An operator of preschools and public reception halls needs a wheeled service robot with a screen for a head, in the friendly shape of a penguin. It greets visitors, talks with them and shows lessons. The operator runs the machines itself and pays for their repairs, so its technicians must be able to change battery, boards and drives with hand tools.

The robot works indoors on level floors joined by ramps, in rooms that swing from dry winter heating to damp summers. Children will lean on it, pull its flippers and reach underneath. It must notice people, toys and stair edges. An attendant must be able to stop it at once, and to roll it away alone when it is stopped or switched off.

The maker moulds plastic shells and works sheet metal. It has nobody to laminate fibre by hand and can't pay for large injection moulds.

| Need | Target or limit |
|---|---|
| Volume | 100 a year |
| Price | at most €6,000 ex works |
| Height | 900 to 1,200 mm |
| Width, for 800 mm doors | at most 700 mm |
| Circle swept when turning on the spot | at most 800 mm |
| Mass, for two people to lift | at most 40 kg |
| Speed | at least 0.7 m/s |
| Ramps | climb and hold on 1:12 |
| Supply | 24 V, 48 W mean draw, 6 h on a charge |
| Touch picture, for children and standing adults | at least 12 inches |
| Steady push against a person | at most 80 N |
| Level push at 1,000 mm height without overturning | a fifth of its weight |
| Pull on a flipper | 50 N |

The designer's answer:

**What the halls ask of the base**

I expect about 31 kg, but adding up the parts gives 34 kg at the heavy end, so I size with 34 kg, or 333 N. A 1:12 ramp then pulls back with 28 N, and rolling at 2% adds 7 N. The drive must give 35 N steadily.

The swept circle decides where the driven wheels go. With the axle 150 mm ahead of the middle, the rear corners of the base would sweep a circle of about 930 mm. With the axle in the middle they sweep 678 mm: the lobe centres lie 265.5 mm out and their radius is 73.5 mm.

**Six wheels on a floor that bends**

Two driven wheels and one castor each at front and back would be cheapest. But the tipping line from a castor 203 mm ahead to a wheel 195 mm aside passes only 141 mm from the centre. Four castors, 178 mm out to each side, keep at least 156 mm even when they trail inward.

Four castors on a stiff plate would lift the driven wheels at a ramp's foot, so these are sprung. Over a sharp 1:12 break, with the castors trailing outward, the middle wheels must follow 225/24 = 9.4 mm. I give them 10 mm each way, ended by rubber buffers above and pads below.

Each gearmotor sits on a swing arm of folded 5 mm steel. A 1.8 mm wire spring, fitted at 40 mm from 64 mm free, adds about 52 N to the weight of the drive, so each tyre carries some 80 N. The arm's pivot lies 130 mm ahead of the axle and 48 mm above the floor, so only 48/130 = 0.37 of the thrust changes the tyre load.

**Torque, grip and brakes**

Each 60 W motor gives 0.19 N m at 3,000 rpm. Through 30:1 at 80% that is 4.6 N m at the wheel, and 100 rpm on a 150 mm wheel is 0.79 m/s. The ramp needs 35 × 0.075 / 2 = 1.3 N m a wheel.

Grip is the real limit. At a friction of 0.4 the tyres hold 64/(1 − 0.15) = 75 N ahead and 64/(1 + 0.15) = 56 N back. A cap of 70 N ahead would still grip, but down a ramp the weight adds 28 − 7 = 21 N, and a person would feel 91 N. So the controller caps thrust at 50 N both ways, and on a level floor the robot stalls before it spins.

If an arm rests on its buffer, a wheel may carry 167 N. The 12 mm shaft then sees 167 × 0.019 = 3.2 N m, and a side push up to the tyre's grip adds 0.4 × 167 × 0.075 = 5.0 N m: together 48 MPa, which shoulder and keyway may triple. The shaft's fatigue strength and the gearbox's own overhung rating must be confirmed when ordering.

Spring-applied brakes of 0.1 N m hold 2 × 0.1 × 30 / 0.075 = 80 N at the tyres without power. With 56 N of grip and 7 N of drag they stop it from full speed in 34 × 0.79²/(2 × 63) = 0.17 m on the level, plus their delay. A worm gear would hold too, but nobody could then roll a dead machine away.

**A skin without lay-up or steel moulds**

Hand-laid fibre is out for want of labour, and a large injection mould is out at 100 a year. Rotational moulding gives closed, seamless shells from simple tools, and the price aim settles it. Polyethylene is the usual powder, but paint and adhesive hardly hold on it. I take PA6, 4 mm thick, and rout the openings afterwards.

The blue base tray and the rear cap of the head are vacuum-formed ABS. Flippers, ears, hatch and sensor holders have too many small features for that, and are printed in PA12.

Neck and flippers are fixed. Nothing in the brief needs them to move, and each joint would add cost and a place to pinch fingers.

**A body that swells round a frame that doesn't**

Nylon grows by up to 0.8% with damp. At the furthest body screw, 264 mm out, that is 2.1 mm, so pilot pins and screws stand in slots that point at the body's axis, with 2.5 mm of run each way.

In height the body may grow by 0.008 × 544 = 4.4 mm. A head fixed to both body and frame would strain one against the other. So the body carries the head's weight, and the frame only steadies it: a 58 mm spigot under the neck slides in a steel collar with 8 mm of room.

The frame is a folded 3 mm bridge over the motors, four 20 mm square posts, a deck and a neck plate. The collar can shift 3.5 mm until the body is seated, and is then screwed fast.

**One screen for two eye heights**

The face leans back by 22.5° with its middle 865 mm up. Its normal meets an adult's eyes, 1,600 mm up, at 735 / tan 22.5° = 1.8 m. A child with eyes at 1,000 mm, standing 1 m away, looks 15° off the normal.

The 13.3 inch display goes in from the front. Its window stands 1.9 mm off the glass, because the nylon moves by 1.7 mm at the corners; a foam gasket closes the gap. The display is screwed to an aluminium hat bracket bonded behind the face.

**Seeing, stopping and rolling free**

A lidar sees one plane, misses low toys and stair edges, and strains the price. I use a depth camera under the chin, six ultrasonic sensors and a floor sensor beyond each castor.

From full speed on the level a stop takes 0.2 × 0.79 + 0.79²/2 = 0.47 m. Down a ramp the 50 N cap leaves (50 + 7 − 28)/34 = 0.85 m/s², and the stop takes some 0.52 m. Both are inside the camera's view of 1.05 m ahead. Backward, or without a clear view, the robot keeps to 0.3 m/s. The floor sensors trip at about 15 mm of rise or drop. A ramp's foot shows them only 150/12 = 12.5 mm, and the slanting beam reads 90 mm against a limit of 85 mm. At the top edge it reads 134.6 mm against 135 mm, which leaves nothing for the sensor's error: the window must be widened, and both passages tested.

A latching stop button on the back, 545 mm up, cuts the motor supply and the drivers' enable line, and drops the brakes. Alone it would be out of reach for anyone facing the robot, so a second one, in series with it, sits on the front, 460 mm up and 50° round to the robot's left. Its shadow in the depth camera's view ends some 230 mm ahead of the robot's middle, and the floor that the camera watches begins at 203 + 150 = 353 mm. A third button, fed from ahead of the main switch, frees the brakes while it is held.

**Supply and leads**

The 25.9 V, 15 Ah pack holds 389 Wh, which is 8.1 h at 48 W, or 6.5 h with a fifth kept back. It sits low on the bridge. Slack motor leads follow the suspension. The hatch's leads hang in loops, and a lanyard goes taut before they do. The head's loom passes the 50 mm bore of the neck.

**Building it and opening it**

Drives, castors and frame are built on the chassis plate and can be tried with the wheels raised. The head is screwed to the body through its open floor; then both go down over the frame together.

For service with hand tools, four hatch screws, two tray screws and one plug free the battery. Four screws open the head. With the hatch off and its leads and lanyard freed, eight screws and two plugs release body and head as one. The base tray comes off over the castors to reach the drives.

**Check against the brief**

- Volume: met in the choice of processes; no piece needs a steel injection mould.
- Price: not costed. Rotational moulds, folded sheet, printed small parts, fixed neck and flippers, and no lidar serve it, but parts and work must be added up against €6,000 before release.
- Height: met, 1,050 mm in 900 to 1,200 mm. Width: met, about 600 mm of 700 mm over the flippers. Swept circle: met, 678 mm of 800 mm. With the castors further out and the same lobes it grows past 2 × (222√2 + 73.5) = 775 mm, and must be checked again.
- Mass: met, 31 kg estimated and 34 kg at the heavy end, of 40 kg. A larger base adds steel, so the parts must then be added up again.
- Speed: met, 0.79 m/s against 0.7 m/s.
- Ramp: met by the drive, 50 N of thrust against 35 N, and by the brakes, 56 N of grip against 28 N; passing the floor sensors needs their wider window and is to be tested. At its foot, with the wheels hanging 9.4 mm low, the tyres still grip to about 41 N backward against 35 N needed.
- Supply: 24 V met. The 6 h is met if the draw is 48 W, which is to be tested.
- Picture: met, 13.3 inches against 12.
- Push against a person: met by the sum. Motor current caps it at 50 N on the level, and down a ramp the weight makes that 50 + 21 = 71 N; climbing needs only 35 N. The cap, and the controller's stop at the first jump in thrust, are to be tested.
- Overturning: missed. Castors that trail inward stand only 156 mm out, so a side push of 0.16 of the weight tips it, and a pair of castors lifts earlier. On a larger base the castors' stems must stand more than 200 + 22 = 222 mm out, to the sides and also to front and rear, where they now keep only 203 − 22 = 181 mm, and the driven wheels then need over 244/24 = 10.2 mm of travel each way. How much more the tilt on the springs asks has to be worked out: the 800 mm circle has room for (400 − 73.5)/√2 = 230.9 mm, and beyond that the lobes must be slimmer.
- Flipper pull: not shown. What 50 N at the tip does to pegs, bond and wall has to be worked out, then tested.
- People, toys and stair edges: to be tested, above all low toys behind, where no camera looks.

Other weak spots are mine too. With the pack removed or empty, the brakes can't be freed, and the need to roll the robot away alone is then missed. They need a hand release that works from outside and springs back, which will make the gearmotors dearer. How one hand reaches both brakes, which swing with their arms, has to be worked out. The swing arms hang 25 mm below the tray, so their edges are tumbled smooth before plating. The tyres run some 5 to 8 mm from the tray's edges, where a child's finger can be drawn in, and need guards. The 0.8 mm adhesive bed under the display bracket must follow up to 1.3 mm of nylon movement, 1.6 times its thickness: a thicker bed or sliding feet must be worked out, then tested.

**Open points**

The model that follows doesn't have these changes yet, and all hold up its release:

- castor stance, with the travel of the drives
- hand release of the brakes
- wider window of the floor sensors
- finger guards at the tyres
- joint of the display bracket

design.py (build123d, millimetres) builds the pieces and their assembly, and ends with product, the parts list, where each made piece names the folder of its shop programs. Its other words: bodies: what moves as one, the first standing still; joins: how the copies of a body hold; joints: a tree, each at 0 in the pose drawn; holds_by: the pair that keeps a setting, or hand, or load; stops: copies that meet at the end of a range; rolls: how it runs on the floor; springs: their two ends; cables: drawn only; order: each copy with the way it comes from, and how far; show: about six seconds of the product at work; along: threaded on before the wire is fixed; in_place: wound, tied or threaded where it sits; yearly: how many are made in a year; spec: the ratings, loads, sizes and flows of such a product; turn: leaves its place by turning; drives: what moves each axis. Part 1 of 4:

FILE: design.py
"""Penguin-shaped reception and teaching service robot. The face looks toward -y; the robot's left is +x."""

import functools
import math

from build123d import *


UP, DOWN = (Align.CENTER, Align.CENTER, Align.MIN), (Align.CENTER, Align.CENTER, Align.MAX)
SIDES = (1, -1)  # left, right
CLEAR_M4, CLEAR_M5, CLEAR_M6 = 4.5, 5.5, 6.6
THICK_T, STEEL_T, THIN_T = 5, 3, 2  # the sheet thicknesses; each bends at an inside radius of one thickness
CLINCH = {4: (5.4, 7.9, 2), 5: (6.4, 8.7, 2), 6: (8.7, 11, 4)}  # self-clinching nuts: hole, body, height
RIVET_HOLE, RIVET_HEAD, RIVET_T, RIVET_L, RIVET_NECK = 7, 10, 1, 14.5, 9  # M5 blind rivet nuts
GLUE = 0.1  # least bond line against the moulded shells
BED = 0.8  # bond line of what is set in a jig from the outside; it takes up what the moulded wall strays
BEND = 3.5  # a cable's bend radius, in diameters

WALL = 4
SWELL_RUN = 5  # nylon grows by up to 0.8% with damp, 2.1 at the furthest screw: pins and screws stand in slots that point at the body's axis
CORNER_R = 2.5  # where the powder gathers inside a sharp edge
COVER_T = 2.5  # printed covers
RIM_Z, NECK_Z = 95, 644
LOBE_X, LOBE_Y, LOBE_R = 178, 197, 73.5
BAY_Y, BAY_R, BAY_CORNER_R = 205, 400, 30
FOOT_R, FOOT_Z, FOOT_BLEND = 71, 105, 16
BEAD_H, BEAD_R = 5, 2  # the bead is too thin for the mould, so it is bonded on before painting
FLOOR_Z = RIM_Z + BEAD_H
FLANGE_W = 30
BELLY = [  # height, half width, half depth, fullness
    (0, 222, 203, 2.7), (40, 223, 203, 2.7), (75, 224, 203, 2.7), (100, 221, 200, 2.65), (122, 221, 198, 2.5),
    (150, 231, 208, 2.25), (190, 246, 222, 2.05), (240, 254, 229, 2), (290, 252, 227, 2), (340, 240, 216, 2),
    (400, 214, 193, 2), (460, 186, 168, 2), (520, 159, 143, 2), (580, 134, 121, 2), (640, 110, 99, 2), (700, 88, 79, 2)]
HEAD = [  # depth behind the face, half width, below and above the screen's middle, fullness
    (-10, 213, 192, 198, 3.05), (20, 217, 201, 209, 3), (60, 222, 204, 220, 2.85), (100, 224, 197, 225, 2.7),
    (140, 221, 182, 221, 2.5), (180, 211, 164, 207, 2.35), (215, 190, 147, 185, 2.2), (245, 160, 130, 157, 2.1),
    (270, 123, 111, 123, 2), (286, 88, 88, 88, 2), (297, 54, 54, 54, 2)]
FLIPPER = [  # length from the tip, half width, toward and away from the body, fullness
    (0, 5, 3, 3, 2), (2, 14, 9, 9, 2), (9, 27, 17, 17, 2), (22, 39, 24, 24, 2), (42, 48, 29, 29, 2), (70, 51, 31, 31, 2),
    (110, 50, 28, 28, 2), (160, 46, 25, 20, 2), (220, 44, 29, 10, 2), (280, 45, 40, 1, 2), (340, 46, 54, -11, 2)]
FLIPPER_TIP, FLIPPER_SPREAD, FLIPPER_AHEAD, FLIPPER_TWIST, FLIPPER_BLEND = (291, -57, 384), 37, 4, 20, 8
FLIPPER_T, FLIPPER_RIM = 2.2, 1  # the blend ends in a rim, which is faired with filler before painting
ROOT_Z, ROOT_ANGLE, ROOT_WINDOW = 553, 74, (50, 30)  # the window lets the powder out
PEG_D, PEG_L, PEG_PITCH, PEG_HOLE, PEG_LEAN = 10, 9, 56, 10.8, 35  # the pegs lean so that their screws point at the open floor
INSERT_D, INSERT_L, WEDGE_D, WEDGE_H, WEDGE_TOP = 6, 10, 22, 10, 5
FACE_Y, FACE_Z, FACE_LEAN, FACE_EDGE_R = -67, 865, 22.5, 18
NECK_BLEND, HEAD_DEPTH = 6, 245

# Face
GLASS_W, GLASS_H, GLASS_R, GLASS_T, GLASS_PROUD, GLASS_PLAY = 340, 240, 5, 1.8, 0.5, 1.9  # the play keeps the window off the glass as the nylon dries
FRAME_INSET, FRAME_T, GASKET_W, GASKET_T = 2, 3, 5.2, 4  # a metal frame backs the glass; the window squeezes the gasket round it to 3.9
LCD_W, LCD_H, LCD_BACK, VESA, LCD_SOCKET_V = 308, 192, 28, 75, 28  # 13.3 inch panel, VESA 75
CAMERA_V, CAMERA_HOLE, CAMERA_SINK = 160, 7, 12
MIC_V, MIC_PITCH, MICS, MIC_HOLE, MIC_SINK = -162, 38.5, 4, 6, 11
CAMERA_BOARD, CAMERA_PITCH, CAMERA_POST, LENS_D, LENS_L, WINDOW_D, WINDOW_T = 38, 28, 19, 14, 16, 16, 1
MIC_BAR, MIC_CAN_D, MIC_CAN_H, MIC_SCREW_U = (140, 15, 7), 6, 2.7, 38.5
PCB_T = 1.6
CHIN_AT, DEPTH_LENS_D, DEPTH_PITCH, DEPTH_HOLE = 32, 9, 14, 9.5  # the depth camera under the chin
DEPTH_BOARD, DEPTH_BACK, DEPTH_SCREWS, DEPTH_SOCKET = (44, 20), 12, 37, (-8, 6)  # its socket: place, height
EAR_Y, EAR_Z, EAR_D, EAR_PLAY = 48, 816, 96, 0.2
EAR_HOLES, EAR_HOLE_D = ((11, 6, 0), (22, 12, 15), (33, 16, 11.25)), 3  # radius, count, first angle
EAR_FLANGE, SPEAKER_X, BAFFLE_D, BAFFLE_T, BAFFLE_HOLE = 112, 208, 76, 2, 50
CAP_CROWN, CAP_SEAT_D, CAP_DRAFT, CAP_RIM_R, CAP_GAP = ((302, 27), (303.5, 8)), 14, 20, 3, 0.3  # depth and radius of the sections that close the head
CAP_SCREWS = [(s * u, v) for u, v in ((60, 125), (45, -103)) for s in SIDES]
CAP_VENTS, CAP_VENT_D = ((14, 6, 0), (28, 12, 0), (42, 18, 0)), 7
SERVICE, SERVICE_V = (250, 180, 50), 5  # the opening under the cap

# Belly sensors: sealed and flush. Three pairs look ahead and aside
SONAR_Z, SONAR_ANGLES, SONAR_PITCH, SONAR_D, SONAR_SLEEVE, SONAR_HOLE = 290, (0, 52, -52, 143, -143), 25, 16, 19, 19.4
SONAR_BACK, SONAR_FLANGE_T, SONAR_SOCKET = 7.5, 3, 8
SONAR_DEEP = SONAR_BACK + SONAR_FLANGE_T + SONAR_SOCKET
PIR_Z, PIR_D, LAMP_Z, LAMP_D, LAMP_L = 514, 12, 407, 5, 12
CLIP_BASE, CLIP_BORE, CLIP_AT, HARNESS_Z, HARNESS_ANGLES = 13, 7, 5.5, 320, (75, 125)  # the harness's clips

# Back
HATCH_W, HATCH_H, HATCH_Z, HATCH_R, HATCH_Y, HATCH_PLAY, HATCH_DRAFT = 190, 246, 242, 40, 182, 1, 3
HATCH_OPENING, HATCH_FLOOR, HATCH_RIM_R = (146, 210, 15), 4, 7
HATCH_SCREWS = [(s * 87, z) for s in SIDES for z in (315, 185)]  # unevenly, so that it goes on one way only
HOOK_W, HOOK_T, HOOK_BITE, HOOK_PLAY = 40, 3, 4, 3
LANYARD_EYE, LANYARD_LUG, LANYARD_HOLE = (62, 196, 222), (14, 4), 4
LOOP_Z = {"lanyard": 165, "fan": 155, "charger": 150, "switch": 150, "sonar": 110}  # how low their slack hangs
REAR_SONAR_Y, REAR_SONAR_Z = 203, 152
PANEL_Z, PANEL_Y, PANEL_SIZE, PANEL_T, PANEL_X = 190, 205, (88, 40), 2, 21
FAN_Z, FAN_Y, VENT_W, VENT_PITCH = 280, 203, 4, 7
FILTER_T, FILTER_LIP = 8, (2.5, 4)  # the lip behind which the filter is tucked: width, depth
STOPS_AT, STOP_SEAT_D, STOP_SINK, STOP_HOLE = ((545, 180), (460, 50)), 44, 4, 22.3  # height and angle of the stop buttons on the back and the front
RELEASE_Z, RELEASE_SEAT_D, RELEASE_HOLE = 465, 30, 19.2  # the button that frees the brakes

# Base
TRAY_T, TRAY_DRAFT, TRAY_R, TRAY_INSET, TRAY_POST, TRAY_TOP = 2.5, 3, 6, 1, 30, RIM_Z - 0.5
TRAY_POST_AF, TRAY_STUD = 7, 8
PLATE_INSET, PLATE_Z = 5.5, RIM_Z - STEEL_T
TRAY_Z = PLATE_Z - TRAY_POST - TRAY_T
TRAY_BAY, TRAY_ARM_BAY, TRAY_CASTOR_D, TRAY_ACCESS_D = (436, 164), (92, 180, -170), 98, 15  # the tray drops off over drives and castors
TRAY_POSTS = [(x, k * y) for k in SIDES for x, y in ((205, 140), (0, 115), (-205, 140))]
SHELL_SCREWS = [(s * x, k * y) for x, y in ((235, 120), (80, 180)) for s in SIDES for k in SIDES]
PILOTS, PILOT_PIN, PILOT_HOLE = [(235, -60), (-235, -60), (0, 186)], (6, 20), 6.5  # three pins centre the body, the right way round
PILOT_SLOT, PILOT_CLEAR, SHELL_SLOT = 6.6, 13, 7  # in the body, the bead and the chassis plate
CASTORS, CASTOR_SWIVEL = [(s * LOBE_X, k * 203) for k in (-1, 1) for s in SIDES], -122
BOSS_D, BOSS_SPIGOT = 32, 20
CLIFF_AT, CLIFF_Z, CLIFF_TILT, CLIFF = 38, 63, 55, (16, 10, 8)  # each floor sensor looks 128 beyond its castor's stem
CLIFF_WALL, CLIFF_SLEEVE, CLIFF_SLEEVE_AT, CLIFF_SCREW, CLIFF_FOOT = 2, (10, 7), 28, (17, 27), 4
WHEEL_COVER, WHEEL_COVER_X, WHEEL_COVER_FOOT, WHEEL_COVER_SLOPE = (104, 73), (165, 218), 22, 60  # half length and height

# Drive
WHEEL_D, WHEEL_W, TRACK, WHEEL_WEB, WHEEL_PCD = 150, 36, 390, 5, 44
AXLE_Z, MOTOR_X = WHEEL_D / 2, 169
GEAR_D, GEAR_L, MOTOR_W, MOTOR_L, BRAKE_D, BRAKE_L, ENCODER_D, ENCODER_L = 56, 52, 57, 56, 54, 28, 46, 17
PILOT_D, PILOT_L, MOTOR_PCD, SHAFT_D, SHAFT_L, COLLAR_D, COLLAR_L = 32, 3, 44, 12, 30, 15, 7
KEY_B, KEY_L, KEY_AT, KEY_IN_SHAFT, KEY_IN_HUB = 4, 16, 18, 2.5, 1.8  # DIN 6885 A
HUB_D, HUB_L, HUB_FLANGE_D, HUB_FLANGE_AT, HUB_FLANGE_T = 28, 24, 58, 10, 7
WASHER_D, WASHER_T = 15, 2  # DIN 7349
MOTOR_NM, BRAKE_NM, GEAR_RATIO, GEAR_EFFICIENCY, MOTOR_RPM = 0.19, 0.1, 30, 0.8, 3000
PIVOT_Y, PIVOT_Z, PIN_D, PIN_PLAY, END_PLAY = -130, 48, 10, 0.05, 0.3  # far and low, so that the drive hardly jacks the chassis
PIVOT_DROP = AXLE_Z - PIVOT_Z
BLOCK, BLOCK_LUG, BLOCK_FOOT, BLOCK_SCREWS, BLOCK_SCREWS_AT = (60, 56, 56), 24, 13, (36, 18), 27
BUSH_OD, BUSH_L, BUSH_FLANGE, BUSH_T = 12, 10, 18, 1  # sold oversize for an H7 bore, and shut in by the fork; drawn as pressed
ARM_LOW, ARM_HIGH, ARM_NOSE, ARM_RETURN, ARM_BELLY = -PIVOT_DROP - 14, -PIVOT_DROP + 14, PIVOT_Y - 18, PIVOT_Y + 15, -32
ARM_SPAN = BLOCK[0] + 2 * (BUSH_T + END_PLAY)
TAB_Z, TAB_L, TAB_FROM, TAB_TO, SPRING_IN = 37, 36, -20, 58, 20
BUFFER_D, BUFFER_H, BUFFER_STUD, BUFFER_Y, TRAVEL = 15, 15, 6, 1.5, 10  # the buffers stand out of line against the arm's sweep
SPRING_D, SPRING_WIRE, SPRING_COILS, SPRING_FREE = 22, 1.8, 6, 64  # 52 N: each tyre carries 80 N, and the castors keep over half of the weight
SPRING_FITTED, SPRING_X, SPRING_Z = 2 * BUFFER_H + TRAVEL, MOTOR_X - SPRING_IN, AXLE_Z + TAB_Z + THICK_T
PAD_Y, PAD_D, PAD_H = 50, 10, 3
MOTOR_BAY, WHEEL_BAY = (-62, 38), (164, 216, -101, 81)
PIN_HEAD, CLIP_GROOVE, CLIP_T = (14, 2.5), 8, 1  # DIN 6799

# Frame
BRIDGE_W, BRIDGE_LEG, BRIDGE_TOE, BRIDGE_SLACK_D = 326, 132, 162, 6.5
BRIDGE_Z = SPRING_Z + SPRING_FITTED + STEEL_T
BRIDGE_SCREWS = [(x, k * 150) for k in SIDES for x in (-96, -32, 32, 96)]
POST, POST_WALL, POST_X, POST_Y, POST_LEAN = 20, 1.5, 74, 108, 9
DECK_Z, DECK_W, DECK_FRONT, DECK_REAR = 280, 324, -116, 160
DECK_TOP = DECK_Z + THIN_T
RING_D, RING_T, RING_BORE, RING_CHAMFER, RING_SPIGOTS = 140, 12, 50, 1, ((58, 30), (70, 10))
NECK_HOLE, GUIDE_HOLE, RING_Z = RING_SPIGOTS[1][0] + 0.6, RING_SPIGOTS[0][0] + 0.5, NECK_Z - WALL - RING_T
NECK_PCD, NECK_PLATE, NUT_PLATE_D = 120, (180, 110, 12), 144
DOWEL, DOWEL_AT, DOWEL_OUT = (6, 20), (0, -55), 12
COLLAR_OD, COLLAR_H, COLLAR_GAP, LEAD_IN = 72, 20, 8, 2  # the gap takes up what frame and shell stray in height
COLLAR_PLATE, COLLAR_FLOAT, COLLAR_SCREWS = (144, 84, 24), 3.5, [(s * 56, 0) for s in SIDES]  # and the float what they stray sideways
COLLAR_WASHER, COLLAR_ACCESS = (25, 5.3, 1.5), 12
COLLAR_Z = RING_Z - COLLAR_GAP - COLLAR_H
POST_TOP = COLLAR_Z - 2 * STEEL_T
BATTERY, MAT_T, STRAP_Y, STRAP_W, STRAP_T, STRAP_Z = (110, 200, 90), 2, 50, 20, 1.5, 12
BATTERY_PLAY, LIP_H, LIP_W = 0.3, 24, (150, 62, 62)  # the battery tray's lips: sides, front, rear
FINGER, TONGUE_TIP, GRIP, GRIP_SLOT, GRIP_H = (34, 54, 19), -127, (110, 46), (90, 24), 70  # tongues and fingers pass 10 from the posts, clear of their 3 mm fillets
CATCH_W, CATCH_DROP, CATCH_Y, CATCH_PLAY, CATCH_LIP, CATCH_FLARE = 110, 22, -118, 1.5, 11, 30
BATTERY_Z, BATTERY_SCREWS = BRIDGE_Z + THIN_T + MAT_T, [(s * (FINGER[0] + FINGER[1]) / 2, BRIDGE_Z - 12) for s in SIDES]
GROMMET_HOLE, GROMMET_BORE, GROMMET_D, GROMMET_LIP = 20, 15, 25, 2
GLANDS, GLAND_D, GLAND_AF, GLAND_H, GLAND_THREAD, GLAND_BORE = [(s * 120, -62) for s in SIDES], 12, 15, 22, 8, 6.5
LOOM_D, LEG_CLIP = 8, (110, 130)
DECK_GROMMETS = [(s * x, y) for x, y in ((125, -85), (92, 138)) for s in SIDES]
DRIVER, DRIVER_X, DRIVER_Y, DRIVER_SCREWS = (60, 96, 28), 125, 15, 86
BOARD, BOARD_R, BOARD_Y, BOARD_SCREWS, STANDOFF_D, STANDOFF_L = (112, -65, 80), 3, 77, (102, 120), 4.2, 8  # width, front and rear edge
BOARD_Z, LANYARD_AT = DECK_Z + STANDOFF_L, (68, 153)
PLUGS = {  # on the main board; those of the hatch, the body and the head stand along its rear edge
    "body": (-25.5, 73), "head": (3, 73), "hatch": (26, 74), "battery": (-32, 56), "switch": (-12, 56), "charger": (34, 57),
    "left power": (47, 14), "right power": (-47, 14), "left signal": (49, -28), "right signal": (-49, -28), "floor": (0, -58)}

# Head bracket
BRACKET_WEB, BRACKET_LEG_W, BRACKET_LEG_V, BRACKET_TOE_V = (236, 190), 180, 104, 139
COMPUTER, COMPUTER_U, VOICE, VOICE_U, MODULE_EDGE = (100, 72), 80, (80, 56), -80, 4

# Bought units
CASTOR_D, CASTOR_W, CASTOR_H, CASTOR_TRAIL, CASTOR_STEM, CASTOR_STEM_L = 50, 18, 70, 22, 10, 15
CASTOR_HEAD, CASTOR_CUP, CASTOR_T, CASTOR_KING, CASTOR_HUB, CASTOR_AXLE = 36, 4, 2, 12, 22, 6
CASTOR_AF, CASTOR_HEX = 17, 5
BOSS_Z = CASTOR_H + CASTOR_HEX
SPEAKER_W, SPEAKER_PITCH, SPEAKER_CONE_R, SPEAKER_BASKET, SPEAKER_MAGNET, SPEAKER_DEEP, SPEAKER_T = 52, 42, 22.5, 18, 40, 32, 0.8
SPEAKER_HOLE, SPEAKER_PLATE = 3.4, 3
FAN_W, FAN_T, FAN_PITCH, FAN_BORE, FAN_HUB, FAN_BLADES = 92, 25, 82.5, 88, 37, 7
GUARD_WIRE, GUARD_RINGS = 1.6, (11, 19, 27, 35, 43)
STOP_D, STOP_COLLAR, STOP_COLLAR_H, STOP_HEAD, STOP_HEAD_H, STOP_RISE, STOP_TRAVEL, STOP_NECK, STOP_DEEP = 22, 29.5, 11, 40, 19, 39, 5, 13, 47
STOP_NUT, STOP_NUT_H, STOP_BLOCK, STOP_PITCH = 29, 6, (9.7, 38), 10
SWITCH_HOLE, SWITCH_BEZEL, SWITCH_LIP, SWITCH_DEEP, SWITCH_BALL, SWITCH_TIP = 23, 26, 2.2, 17, 19.2, 10
RELEASE_D, RELEASE_HEAD, RELEASE_BUTTON, RELEASE_TRAVEL, RELEASE_NUT = 19, (22, 2), (14.5, 2.5), 2.5, (22, 3)
RELEASE_THREAD, RELEASE_DEEP, RELEASE_TAB, RELEASE_PITCH, RELEASE_PROUD, RELEASE_PANEL = 16, 30, 7, 4.75, 0.3, 2
SOCKET_D, SOCKET_FRONT, SOCKET_BACK, SOCKET_FLANGE, SOCKET_BORE = 16, 11.5, 7.5, 19, 13.2  # GX16
SCREW_HEADS = {"cap": {3: (5.5, 3, 2.5), 4: (7, 4, 3), 5: (8.5, 5, 4), 6: (10, 6, 5)},  # diameter, height, socket
               "button": {3: (5.7, 1.65, 2), 4: (7.6, 2.2, 2.5), 5: (9.5, 2.75, 3)},
               "tapping": {2.2: (4.2, 1.8, 2), 2.9: (5.5, 2.4, 3), 3.5: (6.6, 2.9, 3.6)}}
SHELL_SCREW_L, SHELL_SCREW_FLANGE = 25, (11.8, 1)  # ISO 7380-2

# x to the robot's right, y up the face, z into the head
FACE = Plane((0, FACE_Y, FACE_Z), x_dir=(-1, 0, 0), z_dir=Vector(0, 1, 0).rotate(Axis.X, -FACE_LEAN))
ON_FACE, IN_FACE = FACE.location, FACE.location.inverse()
# x to the robot's right, y up, z out of the back
BACK = Plane((0, 0, 0), x_dir=(-1, 0, 0), z_dir=(0, 1, 0))
EAR = Plane((0, EAR_Y, EAR_Z), x_dir=(0, 1, 0), z_dir=(1, 0, 0))


def oval(plane, half_width, below, above, fullness, count=24):
    """A closed section: fullness 2 is an ellipse, 3 a rounded square."""
    points = []
    for k in range(count):
        s, c = math.sin(2 * math.pi * k / count), math.cos(2 * math.pi * k / count)
        r = (abs(s) ** fullness + abs(c) ** fullness) ** (-1 / fullness)
        points.append(plane.from_local_coords((-half_width * r * s, (above - below) / 2 + (above + below) / 2 * r * c)))
    return Face(Wire([Edge.make_spline(points, periodic=True, parameters=list(range(count + 1)))]))


def skin(plane, rows, wall=0):
    """A smooth solid through rows of sections along the plane's normal; with a wall, the room inside it."""
    sections = []
    for k, (at, *sizes, fullness) in enumerate(rows):
        before, after = rows[max(k - 1, 0)], rows[min(k + 1, len(rows) - 1)]
        slopes = [(b - a) / (after[0] - before[0]) for a, b in zip(before[1:], after[1:])]
        corner = (sizes[0] * 2 ** (0.5 - 1 / fullness) - wall) / (sizes[0] - wall)
        sections.append(oval(plane.offset(at), *(size - wall * math.hypot(1, slope) for size, slope in zip(sizes, slopes)), 1 / (0.5 - math.log2(corner))))
    with BuildPart() as body:
        loft(sections)
    return body.part


@functools.cache
def belly(wall=0):
    return skin(Plane.XY, [(z, x, y, y, n) for z, x, y, n in BELLY], wall)


@functools.cache
def skull(wall=0):
    return skin(FACE, HEAD, wall)


@functools.cache
def on_belly(height, angle, level=False, wall=0):
    """The plane that touches the belly at that height and angle from the front; z points out."""
    way = Vector(0, -1, 0).rotate(Axis.Z, angle)
    point, normal = max(belly(wall).find_intersection_points(Axis((0, 0, height), way)), key=lambda hit: hit[0].dot(way))
    normal = Vector(normal.X, normal.Y, 0 if level else normal.Z).normalized()
    return Plane(point, x_dir=Vector(0, 0, 1).cross(normal), z_dir=normal)


def footprint(inset=0):
    """The outline of the base: four lobes, straight sides, and a bay at the front and the back."""
    lobe, bay = Vector(LOBE_X, LOBE_Y), Vector(0, BAY_Y - BAY_R)
    a, b, c = BAY_R + BAY_CORNER_R, LOBE_R + BAY_CORNER_R, (lobe - bay).length
    corner = bay + (lobe - bay).normalized().rotate(Axis.Z, math.degrees(math.acos((a * a + c * c - b * b) / (2 * a * c)))) * a
    with BuildSketch() as outline:
        with BuildLine():
            arc = TangentArc((0, BAY_Y - inset), bay + (corner - bay).normalized() * (BAY_R - inset), tangent=(1, 0))
            arc = TangentArc(arc @ 1, lobe + (corner - lobe).normalized() * (LOBE_R - inset), tangent=arc % 1)
            arc = TangentArc(arc @ 1, (LOBE_X + LOBE_R - inset, LOBE_Y), tangent=arc % 1)
            Line(arc @ 1, (LOBE_X + LOBE_R - inset, 0))
            mirror(about=Plane.XZ)
            mirror(about=Plane.YZ)
        make_face()
    return outline.sketch


def hatch_opening():
    with BuildSketch() as outline:
        with Locations((0, HATCH_Z)):
            RectangleRounded(*HATCH_OPENING)
    return outline.sketch


def hatch_block(inset, floor, edge=0, depth=70):
    """The hatch's outline drawn out backward from y = floor, with its draft."""
    with BuildPart() as block:
        for y in (floor, floor + depth):
            grow = (y - HATCH_Y) * math.tan(math.radians(HATCH_DRAFT)) - inset
            with BuildSketch(BACK.offset(y)), Locations((0, HATCH_Z)):
                RectangleRounded(HATCH_W + 2 * grow, HATCH_H + 2 * grow, HATCH_R + grow)
        loft(ruled=True)
        if edge:
            fillet(block.edges().group_by(Axis.Y)[0], edge)
    return block.part


def polar(diameter, count=4, start=45):
    return [(diameter / 2 * math.cos(math.radians(start + 360 / count * k)), diameter / 2 * math.sin(math.radians(start + 360 / count * k))) for k in range(count)]


def grid(width, height, x=0, y=0):
    return [(x + s * width / 2, y + k * height / 2) for s in SIDES for k in SIDES]


def sonar_planes():
    return [on_belly(SONAR_Z, angle, True) for angle in SONAR_ANGLES]


def stop_planes():
    return [on_belly(height, angle).offset(-STOP_SINK) for height, angle in STOPS_AT]


def release_plane():
    return on_belly(RELEASE_Z, 180).offset(-STOP_SINK)


@functools.cache
def chin_plane():
    """The plane that touches the head's underside, ahead of the neck; z points out, 30 degrees ahead of straight down."""
    point, normal = min(skull().find_intersection_points(Axis(FACE.offset(CHIN_AT).origin, FACE.y_dir)), key=lambda hit: hit[0].Z)
    return Plane(point, x_dir=(1, 0, 0), z_dir=(0, normal.Y, normal.Z))


def swell_slots(places, width):
    with BuildSketch() as slots:
        for x, y in places:
            with Locations((x, y)):
                SlotCenterToCenter(SWELL_RUN, width, rotation=math.degrees(math.atan2(y, x)))
    return slots.sketch


def peg_planes(side=1):
    """Where the axes of a flipper's pegs meet the outside of the body."""
    root = on_belly(ROOT_Z, side * ROOT_ANGLE)
    way = root.z_dir.rotate(Axis((0, 0, 0), root.x_dir), -PEG_LEAN)
    return [Plane(on_belly(ROOT_Z + k * PEG_PITCH / 2, side * ROOT_ANGLE).origin, root.x_dir, way) for k in SIDES]


def mic_places():
    return [((k - (MICS - 1) / 2) * MIC_PITCH, MIC_V) for k in range(MICS)]


def post_y(height):
    return POST_Y - (height - BRIDGE_Z) * math.tan(math.radians(POST_LEAN))


def module_holes(size):
    return grid(size[0] - 2 * MODULE_EDGE, size[1] - 2 * MODULE_EDGE)


def bent(corners, thickness):
    """The section of a strip whose middle runs through the corners, each bent at an inside radius of one thickness."""
    with BuildSketch() as section:
        with BuildLine():
            FilletPolyline(*corners, radius=1.5 * thickness)
        trace(line_width=thickness)
    return section.sketch


# Shells and covers; unless they name an origin, most are drawn where they stand in the robot

def trunk(wall=0):
    """The belly, blended into its feet; each front foot and the rear lobe behind it are one."""
    with BuildPart() as body:
        add(belly(wall))
        for s in SIDES:
            with BuildSketch(Plane((s * LOBE_X, 0, FOOT_Z), x_dir=(0, 1, 0), z_dir=(s, 0, 0))):
                SlotCenterToCenter(2 * LOBE_Y, 2 * (FOOT_R - wall))
                split(bisect_by=Plane.XZ)
            revolve(axis=Axis((s * LOBE_X, 0, FOOT_Z), (0, 1, 0)))
        creases = body.edges().filter_by(GeomType.BSPLINE).filter_by(lambda e: abs(e.center(CenterOf.MASS).X) > FOOT_R)
        fillet(creases, FOOT_BLEND + wall)
    return body.part


@functools.cache
def body_form(wall=0):
    """The body as it leaves the mould; with a wall, the room inside it."""
    with BuildPart() as body:
        add(trunk(wall))
        split(bisect_by=Plane.XY.offset(FLOOR_Z + wall))
        split(bisect_by=Plane.XY.offset(NECK_Z - wall), keep=Keep.BOTTOM)
        if wall:
            fillet(body.faces().filter_by(GeomType.PLANE).edges(), CORNER_R)
        add(hatch_block(-wall, HATCH_Y - wall, 2 + wall), mode=Mode.SUBTRACT)
        fillet(body.edges(Select.NEW), HATCH_RIM_R - wall)
        for plane, diameter in (*[(stop, STOP_SEAT_D) for stop in stop_planes()], (release_plane(), RELEASE_SEAT_D)):
            with Locations(plane.offset(-wall)):
                seat = diameter / 2 + wall * math.tan(math.radians(22.5))
                Cone(seat, seat + 15, 15, align=UP, mode=Mode.SUBTRACT)
    return body.part


def neck_holes():
    return [(place, CLEAR_M6) for place in polar(NECK_PCD)] + [(DOWEL_AT, DOWEL[0] + 0.3)] + [(place, COLLAR_ACCESS) for place in COLLAR_SCREWS]


def hole_reach(plane):
    """How far a drill starts above the body's skin, and ends under it."""
    return 6 if any(plane == peg for s in SIDES for peg in peg_planes(s)) else 3


def body_holes():
    """Holes drilled from outside: the plane at each mouth, and the diameter."""
    sonars = [(Plane(p.from_local_coords((s * SONAR_PITCH / 2, 0)), p.x_dir, p.z_dir), SONAR_HOLE) for p in sonar_planes() for s in SIDES]
    pegs = [(p, PEG_HOLE) for s in SIDES for p in peg_planes(s)]
    hatch = [(Plane((x, HATCH_Y, z), z_dir=(0, 1, 0)), RIVET_HOLE) for x, z in HATCH_SCREWS]
    flange = [(Plane((x, y, FLOOR_Z), z_dir=(0, 0, -1)), RIVET_HOLE) for x, y in SHELL_SCREWS]
    neck = [(Plane((x, y, NECK_Z)), d) for (x, y), d in neck_holes()]
    skin_holes = [(on_belly(PIR_Z, 0), PIR_D + 0.1), (on_belly(LAMP_Z, 0), LAMP_D + 0.2), *[(p, STOP_HOLE) for p in stop_planes()], (release_plane(), RELEASE_HOLE)]
    return sonars + pegs + hatch + flange + neck + skin_holes


def make_body_shell():
    with BuildPart() as shell:
        add(body_form())
        add(body_form(WALL), mode=Mode.SUBTRACT)
        with BuildSketch(Plane.XY.offset(FLOOR_Z)):
            add(footprint(FLANGE_W))
            add(swell_slots(PILOTS, PILOT_SLOT))
        extrude(amount=WALL + 1, both=True, mode=Mode.SUBTRACT)
        with BuildSketch(BACK.offset(HATCH_Y)):
            add(hatch_opening())
        extrude(amount=WALL + 1, both=True, mode=Mode.SUBTRACT)
        with Locations((0, 0, NECK_Z)):
            Cylinder(NECK_HOLE / 2, 4 * WALL, mode=Mode.SUBTRACT)
        drills = [Solid.make_cylinder(d / 2, WALL + 2 * hole_reach(plane), plane.offset(-WALL - hole_reach(plane))) for plane, d in body_holes()]
        add(drills, mode=Mode.SUBTRACT)
    return shell.part


def make_rim_bead():
    """Of the body's own nylon, so that the two swell alike."""
    with BuildPart() as bead:
        extrude(footprint(), BEAD_H, dir=(0, 0, 1))
        fillet(bead.edges().group_by(Axis.Z)[-1], BEAD_R)
        with BuildSketch():
            add(footprint(FLANGE_W))
            with Locations(*SHELL_SCREWS):
                Circle(CLEAR_M6 / 2)
            with Locations(*PILOTS):
                Circle(PILOT_CLEAR / 2)
        extrude(amount=BEAD_H, mode=Mode.SUBTRACT)
        with Locations((0, 0, BEAD_H)), Locations(*SHELL_SCREWS):  # seats for the rivet nuts' heads
            Cylinder(RIVET_HEAD / 2 + 1, RIVET_T, align=DOWN, mode=Mode.SUBTRACT)
    return bead.part


@functools.cache
def head_form(wall=0):
    """The head as it leaves the mould; with a wall, the room inside it."""
    with BuildPart() as head:
        add(skull(wall))
        split(bisect_by=FACE.offset(wall))
        fillet(head.faces().filter_by(GeomType.PLANE).sort_by(Axis.Y)[0].edges(), FACE_EDGE_R - wall)
        split(bisect_by=FACE.offset(HEAD_DEPTH - wall), keep=Keep.BOTTOM)
        add(belly(wall).split(Plane.XY.offset(NECK_Z - 40)))
        fillet(head.edges(Select.NEW), NECK_BLEND + wall)
        split(bisect_by=Plane.XY.offset(NECK_Z + wall))
        if wall:
            fillet(head.faces().filter_by(GeomType.PLANE).sort_by(Axis.Z)[0].edges(), CORNER_R / 2)
    return head.part


def screen_outline(inset=0):
    with BuildSketch() as outline:
        RectangleRounded(GLASS_W - 2 * inset, GLASS_H - 2 * inset, GLASS_R - inset)
    return outline.sketch


def service_opening():
    with BuildSketch() as outline:
        with Locations((0, SERVICE_V)):
            RectangleRounded(*SERVICE)
    return outline.sketch


def make_head_shell():
    """The origin lies in the middle of the screen, on the face; z points into the head."""
    with BuildPart() as shell:
        add(IN_FACE * head_form())
        add(IN_FACE * head_form(WALL), mode=Mode.SUBTRACT)
        with BuildSketch():
            add(screen_outline(-GLASS_PLAY))
        extrude(amount=WALL + 1, both=True, mode=Mode.SUBTRACT)
        for places, hole, sink in (([(0, CAMERA_V)], CAMERA_HOLE, CAMERA_SINK), (mic_places(), MIC_HOLE, MIC_SINK)):
            with Locations(*places):
                Cylinder(hole / 2, WALL + 1, align=UP, mode=Mode.SUBTRACT)
                Cone(sink / 2, hole / 2, (sink - hole) / 2, align=UP, mode=Mode.SUBTRACT)
        with Locations(IN_FACE * chin_plane().location), GridLocations(DEPTH_PITCH, 0, 2, 1):
            Cylinder(DEPTH_HOLE / 2, 2 * WALL + 2, mode=Mode.SUBTRACT)
        with Locations(IN_FACE * EAR.location):
            Cylinder(EAR_D / 2 + EAR_PLAY, 500, mode=Mode.SUBTRACT)
        with BuildSketch(Plane.XY.offset(HEAD_DEPTH)):
            add(service_opening())
            with Locations(*CAP_SCREWS):
                Circle(RIVET_HOLE / 2)
        extrude(amount=WALL + 1, both=True, mode=Mode.SUBTRACT)
        with Locations(IN_FACE * Pos(0, 0, NECK_Z)):
            Cylinder(NECK_HOLE / 2, 2 * WALL + 2, mode=Mode.SUBTRACT)
            for place, diameter in neck_holes():
                with Locations(place):
                    Cylinder(diameter / 2, 2 * WALL + 2, mode=Mode.SUBTRACT)
    return shell.part


def flipper_place(side=1):
    """The origin lies at the tip, and z runs up the flipper."""
    x, y, z = FLIPPER_TIP
    return Pos(side * x, y, z) * Rot(0, -side * FLIPPER_SPREAD, 0) * Rot(-FLIPPER_AHEAD, 0, 0) * Rot(0, 0, -side * (90 + FLIPPER_TWIST))


@functools.cache
def make_left_flipper():
    def body(gap):
        return flipper_place().inverse() * belly(-gap)

    root = Plane(flipper_place().inverse() * on_belly(ROOT_Z, ROOT_ANGLE).location)
    pegs = [Plane(flipper_place().inverse() * plane.offset(-PEG_L).location) for plane in peg_planes()]
    hollow = [(at, *(size - FLIPPER_T for size in sizes), fullness) for at, *sizes, fullness in FLIPPER]
    pillars = [Solid.make_cylinder(PEG_D / 2 + 1, 100, peg) for peg in pegs]  # they tie the pegs to the outer skin
    with BuildPart() as flipper:
        add(skin(Plane.XY, FLIPPER))
        add(body(0))
        fillet(flipper.edges(Select.NEW), FLIPPER_BLEND)
        add(body(GLUE + FLIPPER_RIM), mode=Mode.SUBTRACT)
        sole = min(flipper.faces(), key=lambda face: face.distance_to(root.origin))
        add(Solid.extrude(sole, root.z_dir * -FLIPPER_RIM))
        add(skin(Plane.XY.offset(FLIPPER_T), hollow) - body(GLUE + FLIPPER_T) - pillars, mode=Mode.SUBTRACT)
        with BuildSketch(root):
            SlotOverall(*ROOT_WINDOW)
        extrude(amount=5, both=True, mode=Mode.SUBTRACT)
        with Locations(*pegs):
            Cylinder(PEG_D / 2, PEG_L + 5.5, align=UP)
            Cylinder(INSERT_D / 2, INSERT_L + 2, align=UP, mode=Mode.SUBTRACT)
    return flipper.part


def make_right_flipper():
    with BuildPart() as flipper:
        mirror(make_left_flipper(), about=Plane.YZ)
    return flipper.part


def make_wedge_washer():
    """Squares a flipper's screw to the leaning wall. Its axis meets the wall at the origin, and z points into the body."""
    with BuildPart() as washer:
        Cylinder(WEDGE_D / 2, 2 * WEDGE_H)
        split(bisect_by=Plane.XY.rotated((-PEG_LEAN, 0, 0)))
        with Locations((0, 0, WEDGE_H - WEDGE_TOP)):
            Cylinder(PEG_D / 2 + 0.3, 2 * WEDGE_H, align=DOWN, mode=Mode.SUBTRACT)
        Hole(CLEAR_M5 / 2)
    return washer.part


@functools.cache
def make_left_ear():
    def plug(diameter):
        return Solid.make_cylinder(diameter / 2, 50, EAR.offset(SPEAKER_X - 20))

    with BuildPart() as ear:
        add(skull() & plug(EAR_D))
        add(skull(WALL + BED) & plug(EAR_FLANGE))
        add(skull(WALL + BED + COVER_T), mode=Mode.SUBTRACT)
        add(skull(COVER_T) & plug(EAR_D - 2 * COVER_T), mode=Mode.SUBTRACT)
        with BuildSketch(EAR.offset(SPEAKER_X)):  # screw bosses, and the wall of the chamber before the cone
            Circle(BAFFLE_D / 2)
            Circle(BAFFLE_D / 2 - BAFFLE_T, mode=Mode.SUBTRACT)
            with GridLocations(SPEAKER_PITCH, SPEAKER_PITCH, 2, 2):
                Circle(3.2)
        add(extrude(amount=20, mode=Mode.PRIVATE) & skull(1))
        with BuildSketch(EAR.offset(SPEAKER_X)):  # baffle
            Circle(BAFFLE_D / 2)
            Circle(BAFFLE_HOLE / 2, mode=Mode.SUBTRACT)
        extrude(amount=BAFFLE_T)
        with Locations(EAR.offset(SPEAKER_X)), GridLocations(SPEAKER_PITCH, SPEAKER_PITCH, 2, 2):
            Cylinder(1.15, 6.5, align=UP, mode=Mode.SUBTRACT)
        with BuildSketch(EAR.offset(SPEAKER_X + BAFFLE_T)):
            Circle(EAR_HOLE_D / 2)
            for radius, count, start in EAR_HOLES:
                with PolarLocations(radius, count, start):
                    Circle(EAR_HOLE_D / 2)
        extrude(amount=20, mode=Mode.SUBTRACT)
    return ear.part


def make_right_ear():
    with BuildPart() as ear:
        mirror(make_left_ear(), about=Plane.YZ)
    return ear.part


def hook_corners():
    """y and z of the hatch's hook: its root in the skin, its heel under the opening's top edge, and its tip behind the ledge."""
    y, z = HATCH_Y - WALL - HOOK_PLAY, HATCH_Z + HATCH_OPENING[1] / 2
    return (y + 50, z - 1), (y, z - 1), (y, z + HOOK_BITE)


def make_rear_hatch():
    """It hooks in at the top, and stays there with its screws out."""
    panel = Plane((0, PANEL_Y, PANEL_Z), BACK.x_dir, BACK.z_dir)
    fan = Plane((0, FAN_Y, FAN_Z), BACK.x_dir, BACK.z_dir)
    sonar = Plane((0, REAR_SONAR_Y - SONAR_BACK - SONAR_FLANGE_T, REAR_SONAR_Z), BACK.x_dir, BACK.z_dir)
    root, (y, heel), tip = hook_corners()
    with BuildPart() as inside:
        add(hatch_block(HATCH_PLAY + COVER_T, HATCH_Y - 1))
        with BuildSketch(BACK.offset(HATCH_Y)), Locations(*HATCH_SCREWS):
            Circle(6.5)
        extrude(amount=70, both=True, mode=Mode.SUBTRACT)
        with BuildSketch(panel.offset(-PANEL_T)):
            RectangleRounded(PANEL_SIZE[0] + 2 * COVER_T, PANEL_SIZE[1] + 2 * COVER_T, 8 + COVER_T)
        with BuildSketch(sonar):
            SlotCenterToCenter(SONAR_PITCH, SONAR_D + 2 * COVER_T)
        with BuildSketch(fan):  # the fan's duct and screw bosses
            Circle(FAN_BORE / 2 + 2)
            Circle(FAN_BORE / 2, mode=Mode.SUBTRACT)
            with GridLocations(FAN_PITCH, FAN_PITCH, 2, 2):
                Circle(4.5)
        extrude(amount=50, mode=Mode.SUBTRACT)
        add(belly(COVER_T), mode=Mode.INTERSECT)
    with BuildPart() as hook:
        with BuildSketch(Plane.YZ):
            Polygon(root, (y, heel), tip, (y - HOOK_T, tip[1]), (y - HOOK_T, heel - HOOK_T), (root[0], heel - HOOK_T), align=None)
        extrude(amount=HOOK_W / 2, both=True)
        add(belly(1), mode=Mode.INTERSECT)
    with BuildPart() as lug:  # for the lanyard
        with BuildSketch(Plane(LANYARD_EYE)):
            Circle(LANYARD_LUG[0] / 2)
            Rectangle(LANYARD_LUG[0], 50, align=(Align.CENTER, Align.MIN))
            Circle(LANYARD_HOLE / 2, mode=Mode.SUBTRACT)
        extrude(amount=-LANYARD_LUG[1])
        add(belly(1), mode=Mode.INTERSECT)
    with BuildPart() as hatch:
        add(hatch_block(HATCH_PLAY, HATCH_Y, 1.5) & belly())
        add(inside.part, mode=Mode.SUBTRACT)
        add([hook.part, lug.part])
        with BuildSketch(fan):
            Circle(FAN_BORE / 2 + 1)
            Circle(FAN_BORE / 2 - FILTER_LIP[0], mode=Mode.SUBTRACT)
        extrude(amount=FILTER_LIP[1])
        with BuildSketch(panel):
            RectangleRounded(*PANEL_SIZE, 8)
        with BuildSketch(sonar), GridLocations(SONAR_PITCH, 0, 2, 1):
            Circle(SONAR_D / 2 + 0.15)
        with BuildSketch(fan.offset(FILTER_LIP[1] + 1)):
            for k in range(-5, 6):
                with Locations((0, k * VENT_PITCH)):
                    SlotOverall(2 * math.sqrt((FAN_BORE / 2 - 2) ** 2 - (k * VENT_PITCH) ** 2), VENT_W)
        extrude(amount=50, mode=Mode.SUBTRACT)
        for x, diameter in ((PANEL_X, SWITCH_HOLE), (-PANEL_X, SOCKET_D + 0.3)):
            with Locations(panel), Locations((x, 0)):
                Cylinder(diameter / 2, 4 * PANEL_T, mode=Mode.SUBTRACT)
        with Locations(fan), GridLocations(FAN_PITCH, FAN_PITCH, 2, 2):
            Cylinder(1.4, 12.5, align=UP, mode=Mode.SUBTRACT)
        with Locations(BACK.offset(HATCH_Y + HATCH_FLOOR)), Locations(*HATCH_SCREWS):
            Cylinder(CLEAR_M5 / 2, 3 * HATCH_FLOOR, mode=Mode.SUBTRACT)
            Cylinder(4.75, 60, align=UP, mode=Mode.SUBTRACT)
        with Locations(BACK.offset(HATCH_Y)), Locations(*HATCH_SCREWS):  # the bosses sit on the rivet nuts' heads
            Cylinder(RIVET_HEAD / 2 + 3, RIVET_T, align=UP, mode=Mode.SUBTRACT)
    return hatch.part


def make_fan_filter():
    with BuildPart() as pad:
        Cylinder(FAN_BORE / 2 + 0.5, FILTER_T, align=UP)
    return pad.part


def cap_form(wall=0, skirt=0):
    """The back of the head as a solid, from z = -skirt; with a wall, the tool that the cap is formed on."""
    rows, sections = [row for row in HEAD if row[0] > 150] + [(at, r, r, r, 2) for at, r in CAP_CROWN], []
    for k, (at, *sizes, fullness) in enumerate(rows):
        before, after = rows[max(k - 1, 0)], rows[min(k + 1, len(rows) - 1)]
        lean = math.atan2(before[1] - after[1], after[0] - before[0])
        sections.append((at - wall * math.sin(lean), *(size - wall * math.cos(lean) for size in sizes), fullness))
    with BuildPart() as dome:
        add(skin(Plane.XY.offset(-HEAD_DEPTH), sections))
        split(bisect_by=Plane.XY.offset(-skirt))
        with Locations((0, 0, RIVET_T + COVER_T - wall)), Locations(*CAP_SCREWS):  # dimples for the screws
            seat = CAP_SEAT_D / 2 + wall * math.tan(math.radians(45 - CAP_DRAFT / 2))
            Cone(seat, seat + 50 * math.tan(math.radians(CAP_DRAFT)), 50, align=UP, mode=Mode.SUBTRACT)
        fillet(dome.edges(Select.NEW), CAP_RIM_R - wall)
    return dome.part


def cap_holes():
    vents = [(0, 0)] + [place for radius, count, start in CAP_VENTS for place in polar(2 * radius, count, start)]
    return (vents, CAP_VENT_D), (CAP_SCREWS, CLEAR_M5)


def make_head_cap():
    """The vented back of the head. It comes off to reach the boards, their plugs and the display's screws."""
    with BuildPart() as cap:
        add(cap_form(0, -CAP_GAP))
        add(cap_form(COVER_T, 1), mode=Mode.SUBTRACT)
        with BuildSketch():
            for places, diameter in cap_holes():
                with Locations(*places):
                    Circle(diameter / 2)
        extrude(amount=70, mode=Mode.SUBTRACT)
    return cap.part


def tray_form(wall=0, top=TRAY_TOP):
    """The tray as a solid up to top; with a wall, the tool that it is formed on."""
    floor = TRAY_Z + wall
    with BuildPart() as tray:
        with BuildSketch(Plane.XY.offset(top)):
            add(footprint(TRAY_INSET + wall + (RIM_Z - top) * math.tan(math.radians(TRAY_DRAFT))))
        extrude(amount=floor - top, taper=TRAY_DRAFT)
        fillet(tray.edges().group_by(Axis.Z)[0], TRAY_R - wall)
    return tray.part


def tray_openings():
    inner, outer, front = TRAY_ARM_BAY
    with BuildSketch() as openings:
        Rectangle(*TRAY_BAY)
        with GridLocations(inner + outer, 0, 2, 1):
            Rectangle(outer - inner, -front, align=(Align.CENTER, Align.MAX))
        with Locations(*CASTORS):
            Circle(TRAY_CASTOR_D / 2)
        fillet(openings.vertices().filter_by(lambda v: front - 1 < v.Y < TRAY_BAY[1]), 8)
    return openings.sketch


def make_base_tray():
    with BuildPart() as tray:
        add(tray_form())
        add(tray_form(TRAY_T, RIM_Z + 1), mode=Mode.SUBTRACT)
        with BuildSketch(Plane.XY.offset(TRAY_Z)):
            add(tray_openings())
            with Locations(*SHELL_SCREWS):
                Circle(TRAY_ACCESS_D / 2)
            with Locations(*TRAY_POSTS):
                Circle(CLEAR_M4 / 2)
        extrude(amount=TRAY_T + 1, both=True, mode=Mode.SUBTRACT)
    return tray.part


# Holders behind the skin; z = 0 is the shell's outside

def make_sonar_holder():
    with BuildPart() as holder:
        with BuildSketch(Plane.XY.offset(-SONAR_BACK)):
            SlotCenterToCenter(SONAR_PITCH, SONAR_SLEEVE + 5)
        extrude(amount=-SONAR_FLANGE_T)
        with Locations((0, 0, -0.5)), GridLocations(SONAR_PITCH, 0, 2, 1):
            Cylinder(SONAR_SLEEVE / 2, SONAR_BACK, align=DOWN)
            Cylinder(SONAR_D / 2 + 0.15, 2 * SONAR_BACK, align=DOWN, mode=Mode.SUBTRACT)
    return holder.part


def make_camera_holder():
    seat = WALL + GLUE
    with BuildPart() as holder:
        with BuildSketch(Plane.XY.offset(seat)):
            RectangleRounded(CAMERA_BOARD, CAMERA_BOARD, 5)
        extrude(amount=COVER_T)
        with Locations((0, 0, seat)):
            with GridLocations(CAMERA_PITCH, CAMERA_PITCH, 2, 2):
                Cylinder(2.8, CAMERA_POST, align=UP)
            Cylinder(WINDOW_D / 2 + 0.2, WINDOW_T, align=UP, mode=Mode.SUBTRACT)
            Cylinder(WINDOW_D / 2 - 3, COVER_T, align=UP, mode=Mode.SUBTRACT)
        with Locations((0, 0, seat + CAMERA_POST)), GridLocations(CAMERA_PITCH, CAMERA_PITCH, 2, 2):
            Cylinder(0.85, 7, align=DOWN, mode=Mode.SUBTRACT)
    return holder.part


def make_camera_window():
    with BuildPart() as window:
        Cylinder(WINDOW_D / 2, WINDOW_T, align=UP)
    return window.part


def make_microphone_holder():
    seat = WALL + GLUE
    with BuildPart() as holder:
        with BuildSketch(Plane.XY.offset(seat)):
            RectangleRounded(*MIC_BAR[:2], 4)
        extrude(amount=MIC_BAR[2])
        with Locations((0, 0, seat + MIC_BAR[2])):
            with GridLocations(MIC_PITCH, 0, MICS, 1):  # a sound passage and a pocket for each capsule
                Hole(MIC_CAN_D / 2 - 0.5)
                Cylinder(MIC_CAN_D / 2 + 0.3, MIC_CAN_H + 0.3, align=DOWN, mode=Mode.SUBTRACT)
            with GridLocations(2 * MIC_SCREW_U, 0, 2, 1):
                Cylinder(0.85, 5.8, align=DOWN, mode=Mode.SUBTRACT)
    return holder.part


def make_depth_camera_holder():
    """Its sole follows the inside of the chin, and the camera's two barrels find their holes."""
    with BuildPart() as holder:
        with BuildSketch():
            RectangleRounded(*DEPTH_BOARD, 4)
            SlotCenterToCenter(DEPTH_PITCH, DEPTH_LENS_D + 4, mode=Mode.SUBTRACT)
        extrude(amount=-DEPTH_BACK)
        add(chin_plane().location.inverse() * skull(WALL + GLUE), mode=Mode.INTERSECT)
        with Locations((0, 0, -DEPTH_BACK)), GridLocations(DEPTH_SCREWS, 0, 2, 1):
            Cylinder(0.85, 6, align=UP, mode=Mode.SUBTRACT)
    return holder.part


def make_screen_gasket():
    with BuildPart() as gasket:
        with BuildSketch():
            add(screen_outline(FRAME_INSET - GASKET_W))
            add(screen_outline(FRAME_INSET), mode=Mode.SUBTRACT)
        extrude(amount=GASKET_T)
    return gasket.part


def cliff_plane():
    """The face of a floor sensor, about its castor's stem; y points down and into the lobe, z along the beam."""
    return Plane((0, CLIFF_AT, CLIFF_Z), x_dir=(1, 0, 0), z_dir=Vector(0, 0, -1).rotate(Axis.X, CLIFF_TILT))


def make_floor_sensor_holder():
    """It hangs under the chassis plate on one screw; its sleeve clocks it, and leads the cable through."""
    (width, height, depth), (sleeve, bore), face = CLIFF, CLIFF_SLEEVE, cliff_plane()
    with BuildPart() as holder:
        with Locations(face):
            Box(width + 2 * CLIFF_WALL, height + 2 * CLIFF_WALL, depth + 8, align=DOWN)
        with Locations((0, CLIFF_SLEEVE_AT, RIM_Z + 2)):
            Cylinder(sleeve / 2, RIM_Z - CLIFF_Z - 7, align=DOWN)
        with BuildSketch(Plane.XY.offset(PLATE_Z)):
            with Locations((0, CLIFF_SLEEVE_AT), CLIFF_SCREW):
                Circle(sleeve / 2 + 2)
            make_hull()
        extrude(amount=-CLIFF_FOOT)
        with Locations(face):
            Box(width + 0.3, height + 0.3, depth, align=DOWN, mode=Mode.SUBTRACT)
            Box(width - 4, height - 1, depth + 6, align=DOWN, mode=Mode.SUBTRACT)
        with Locations((0, CLIFF_SLEEVE_AT, RIM_Z + 2)):
            Cylinder(bore / 2, RIM_Z - CLIFF_Z - 5, align=DOWN, mode=Mode.SUBTRACT)
        with Locations((*CLIFF_SCREW, PLATE_Z)):
            Hole(CLEAR_M4 / 2, CLIFF_FOOT)
    return holder.part


# Chassis

def at_lobes(across, out):
    return [(x + across * math.copysign(1, y), y + math.copysign(out, y)) for x, y in CASTORS]

def chassis_blank():
    inner, outer, front, rear = WHEEL_BAY
    with BuildSketch() as bay:
        with Locations((0, sum(MOTOR_BAY) / 2)):
            Rectangle(2 * MOTOR_X, MOTOR_BAY[1] - MOTOR_BAY[0])
        with Locations(*[(s * (inner + outer) / 2, (front + rear) / 2) for s in SIDES]):
            Rectangle(outer - inner, rear - front)
        fillet(bay.vertices(), 4)
    with BuildSketch() as blank:
        add(footprint(PLATE_INSET))
        add(bay.sketch, mode=Mode.SUBTRACT)
        with Locations(*CASTORS):
            Circle(BOSS_SPIGOT / 2 + 0.1, mode=Mode.SUBTRACT)
        add(swell_slots(SHELL_SCREWS, SHELL_SLOT), mode=Mode.SUBTRACT)
        with Locations(*at_lobes(0, CLIFF_SLEEVE_AT)):
            Circle(CLIFF_SLEEVE[0] / 2 + 0.2, mode=Mode.SUBTRACT)
    return blank.sketch


def block_screws():
    return [p for s in SIDES for p in grid(*BLOCK_SCREWS, s * (MOTOR_X - ARM_SPAN / 2), PIVOT_Y + BLOCK_SCREWS_AT)]


def wheel_cover_screws():
    return grid(sum(WHEEL_COVER_X), 2 * WHEEL_COVER[0] + WHEEL_COVER_FOOT)


def chassis_holes():
    """Drilled after cutting: those for clinch nuts and pins with their diameters, and those that are tapped M4."""
    return [(BRIDGE_SCREWS + block_screws(), CLINCH[5][0]), (TRAY_POSTS, CLINCH[4][0]), (PILOTS, PILOT_HOLE)], wheel_cover_screws() + at_lobes(*CLIFF_SCREW)


def make_chassis_plate():
    drilled, tapped = chassis_holes()
    with BuildPart() as plate:
        with BuildSketch():
            add(chassis_blank())
            for places, diameter in drilled + [(tapped, 4)]:
                with Locations(*places):
                    Circle(diameter / 2, mode=Mode.SUBTRACT)
        extrude(amount=STEEL_T)
    return plate.part


def wheel_cover_corners():
    """y and z of the middle of the cover's strip, from the tip of a foot to the roof."""
    (half, height), t = WHEEL_COVER, THIN_T
    return [(half + WHEEL_COVER_FOOT, t / 2), (half, t / 2), (half - (height - t) / math.tan(math.radians(WHEEL_COVER_SLOPE)), height - t / 2)]


def wheel_cover_side():
    """Its outer side, below the bend."""
    t, (_, (heel, _), (roof, top)) = THIN_T, wheel_cover_corners()
    with BuildSketch() as side:
        Polygon((-heel + 2 * t, 1), (heel - 2 * t, 1), (roof - t, top - 1.5 * t), (-roof + t, top - 1.5 * t), align=None)
    return side.sketch


def make_wheel_cover():
    """It keeps what the tyre throws up off battery and boards. The origin lies on the chassis plate, on the robot's middle plane."""
    t, (inner, outer), half = THIN_T, WHEEL_COVER_X, wheel_cover_corners()
    roof, top = half[-1]
    with BuildPart() as cover:
        with BuildSketch(Plane.YZ.offset(inner)):
            add(bent(half + [(-y, z) for y, z in reversed(half)], t))
        extrude(amount=outer - inner - 2 * t)
        with BuildSketch(Plane.XZ):
            add(bent([(outer - 3 * t, top), (outer - t / 2, top), (outer - t / 2, top - 1.5 * t - 0.5)], t))
        extrude(amount=roof - t, both=True)
        with BuildSketch(Plane.YZ.offset(outer - t)):
            add(wheel_cover_side())
        extrude(amount=t)
        with Locations(*[(x, y, t) for x, y in wheel_cover_screws() if x > 0]):
            Hole(CLEAR_M4 / 2, t)
    return cover.part


def make_castor_boss():
    height = PLATE_Z - BOSS_Z
    with BuildPart() as boss:
        Cylinder(BOSS_D / 2, height, align=UP)
        Cylinder(BOSS_SPIGOT / 2, height + STEEL_T - 0.5, align=UP)
        chamfer(boss.edges().filter_by(GeomType.CIRCLE).group_by(Axis.Z)[0] + boss.edges().group_by(Axis.Z)[-1], 0.5)
        Hole(CASTOR_STEM / 2)
    return boss.part


def arm_cheek():
    """The face of the swing arm that carries the motor, seen along the axle, up to its two bends."""
    nose, top = ARM_NOSE + THICK_T, TAB_Z - THICK_T
    with BuildSketch() as cheek:
        Polygon((nose, ARM_LOW), (ARM_RETURN, ARM_LOW), (-60, ARM_BELLY), (22, ARM_BELLY), (TAB_TO, 18), (TAB_TO, top), (TAB_FROM, top), (TAB_FROM, top - 4),
                (-46, 4), (ARM_RETURN, ARM_HIGH), (nose, ARM_HIGH), align=None)
        fillet(cheek.vertices().filter_by(lambda v: v.X > nose + 1 and v.Y < top - 5), 12)
        Circle(PILOT_D / 2 + 0.1, mode=Mode.SUBTRACT)
    return cheek.sketch


@functools.cache
def make_left_swing_arm():
    """The origin lies on the axle, on the face that the gearbox seats against."""
    t = THICK_T
    with BuildPart() as arm:
        with BuildSketch(Plane.YZ):
            add(arm_cheek())
            with Locations(*polar(MOTOR_PCD)):
                Circle(CLEAR_M5 / 2, mode=Mode.SUBTRACT)
        extrude(amount=t)
        with BuildSketch(Plane.XY.offset(ARM_LOW)):  # the fork round the pivot block
            add(bent([(t / 2, PIVOT_Y), (t / 2, ARM_NOSE - t / 2), (-ARM_SPAN - t / 2, ARM_NOSE - t / 2), (-ARM_SPAN - t / 2, ARM_RETURN)], t))
        extrude(amount=ARM_HIGH - ARM_LOW)
        with BuildSketch(Plane.XZ.offset(-TAB_FROM)):  # the spring's seat, whose tail is the stop
            add(bent([(t / 2, TAB_Z - t - 2), (t / 2, TAB_Z + t / 2), (-TAB_L, TAB_Z + t / 2)], t))
        extrude(amount=TAB_FROM - TAB_TO)
        with Locations(Plane.YZ), Locations((PIVOT_Y, -PIVOT_DROP)):
            Cylinder(PIN_D / 2, 3 * ARM_SPAN, mode=Mode.SUBTRACT)
        with Locations((-SPRING_IN, BUFFER_Y, TAB_Z)):
            Cylinder(2, t, align=UP, mode=Mode.SUBTRACT)
    return arm.part


def make_right_swing_arm():
    with BuildPart() as arm:
        mirror(make_left_swing_arm(), about=Plane.YZ)
    return arm.part


def make_pivot_block():
    """The origin lies in the middle of the bore."""
    with BuildPart() as block:
        with Locations((0, 0, PLATE_Z - PIVOT_Z)):
            Box(BLOCK[0], BLOCK_LUG, BLOCK[2], align=DOWN)
            with Locations((0, (BLOCK[1] - BLOCK_LUG) / 2)):
                Box(*BLOCK[:2], BLOCK_FOOT, align=DOWN)
            with Locations(*grid(*BLOCK_SCREWS, 0, BLOCK_SCREWS_AT)):
                Hole(CLEAR_M5 / 2)
        with Locations(Plane.YZ):
            Cylinder(BUSH_OD / 2, BLOCK[0], mode=Mode.SUBTRACT)
        chamfer(block.edges().filter_by(GeomType.CIRCLE).filter_by(lambda e: e.radius > 5), 0.5)
    return block.part


def pin_grip():
    return ARM_SPAN + 2 * THICK_T + 0.5


def make_pivot_pin():
    """The head bears on z = 0, the shank points down."""
    with BuildPart() as pin:
        Cylinder(PIN_HEAD[0] / 2, PIN_HEAD[1], align=UP)
        Cylinder((PIN_D - PIN_PLAY) / 2, pin_grip() + 4, align=DOWN)
        chamfer(pin.edges().group_by(Axis.Z)[0] + pin.edges().group_by(Axis.Z)[-1], 0.5)
        with BuildSketch(Plane.XY.offset(-pin_grip())):
            Circle(PIN_D / 2)
            Circle(CLIP_GROOVE / 2, mode=Mode.SUBTRACT)
        extrude(amount=-CLIP_T - 0.05, mode=Mode.SUBTRACT)
    return pin.part


def make_wheel_hub():
    with BuildPart() as hub:
        Cylinder(HUB_D / 2, HUB_L, align=UP)
        with Locations((0, 0, HUB_FLANGE_AT)):
            Cylinder(HUB_FLANGE_D / 2, HUB_FLANGE_T, align=UP)
        chamfer(hub.edges().filter_by(GeomType.CIRCLE).filter_by(lambda e: e.radius > HUB_D / 2 + 1 or not 1 < e.arc_center.Z < HUB_L - 1), 0.5)
        Hole(SHAFT_D / 2)
        chamfer(hub.edges(Select.LAST).filter_by(GeomType.CIRCLE), 0.3)
        Box(SHAFT_D / 2 + KEY_IN_HUB, KEY_B, HUB_L, align=(Align.MIN, Align.CENTER, Align.MIN), mode=Mode.SUBTRACT)
        with Locations(*polar(WHEEL_PCD)):
            Hole(2.5)
    return hub.part


def make_suspension_spring():
    with BuildPart() as spring:
        Cylinder(SPRING_D / 2, SPRING_FITTED, align=UP)
        Hole(SPRING_D / 2 - SPRING_WIRE)
    return spring.part
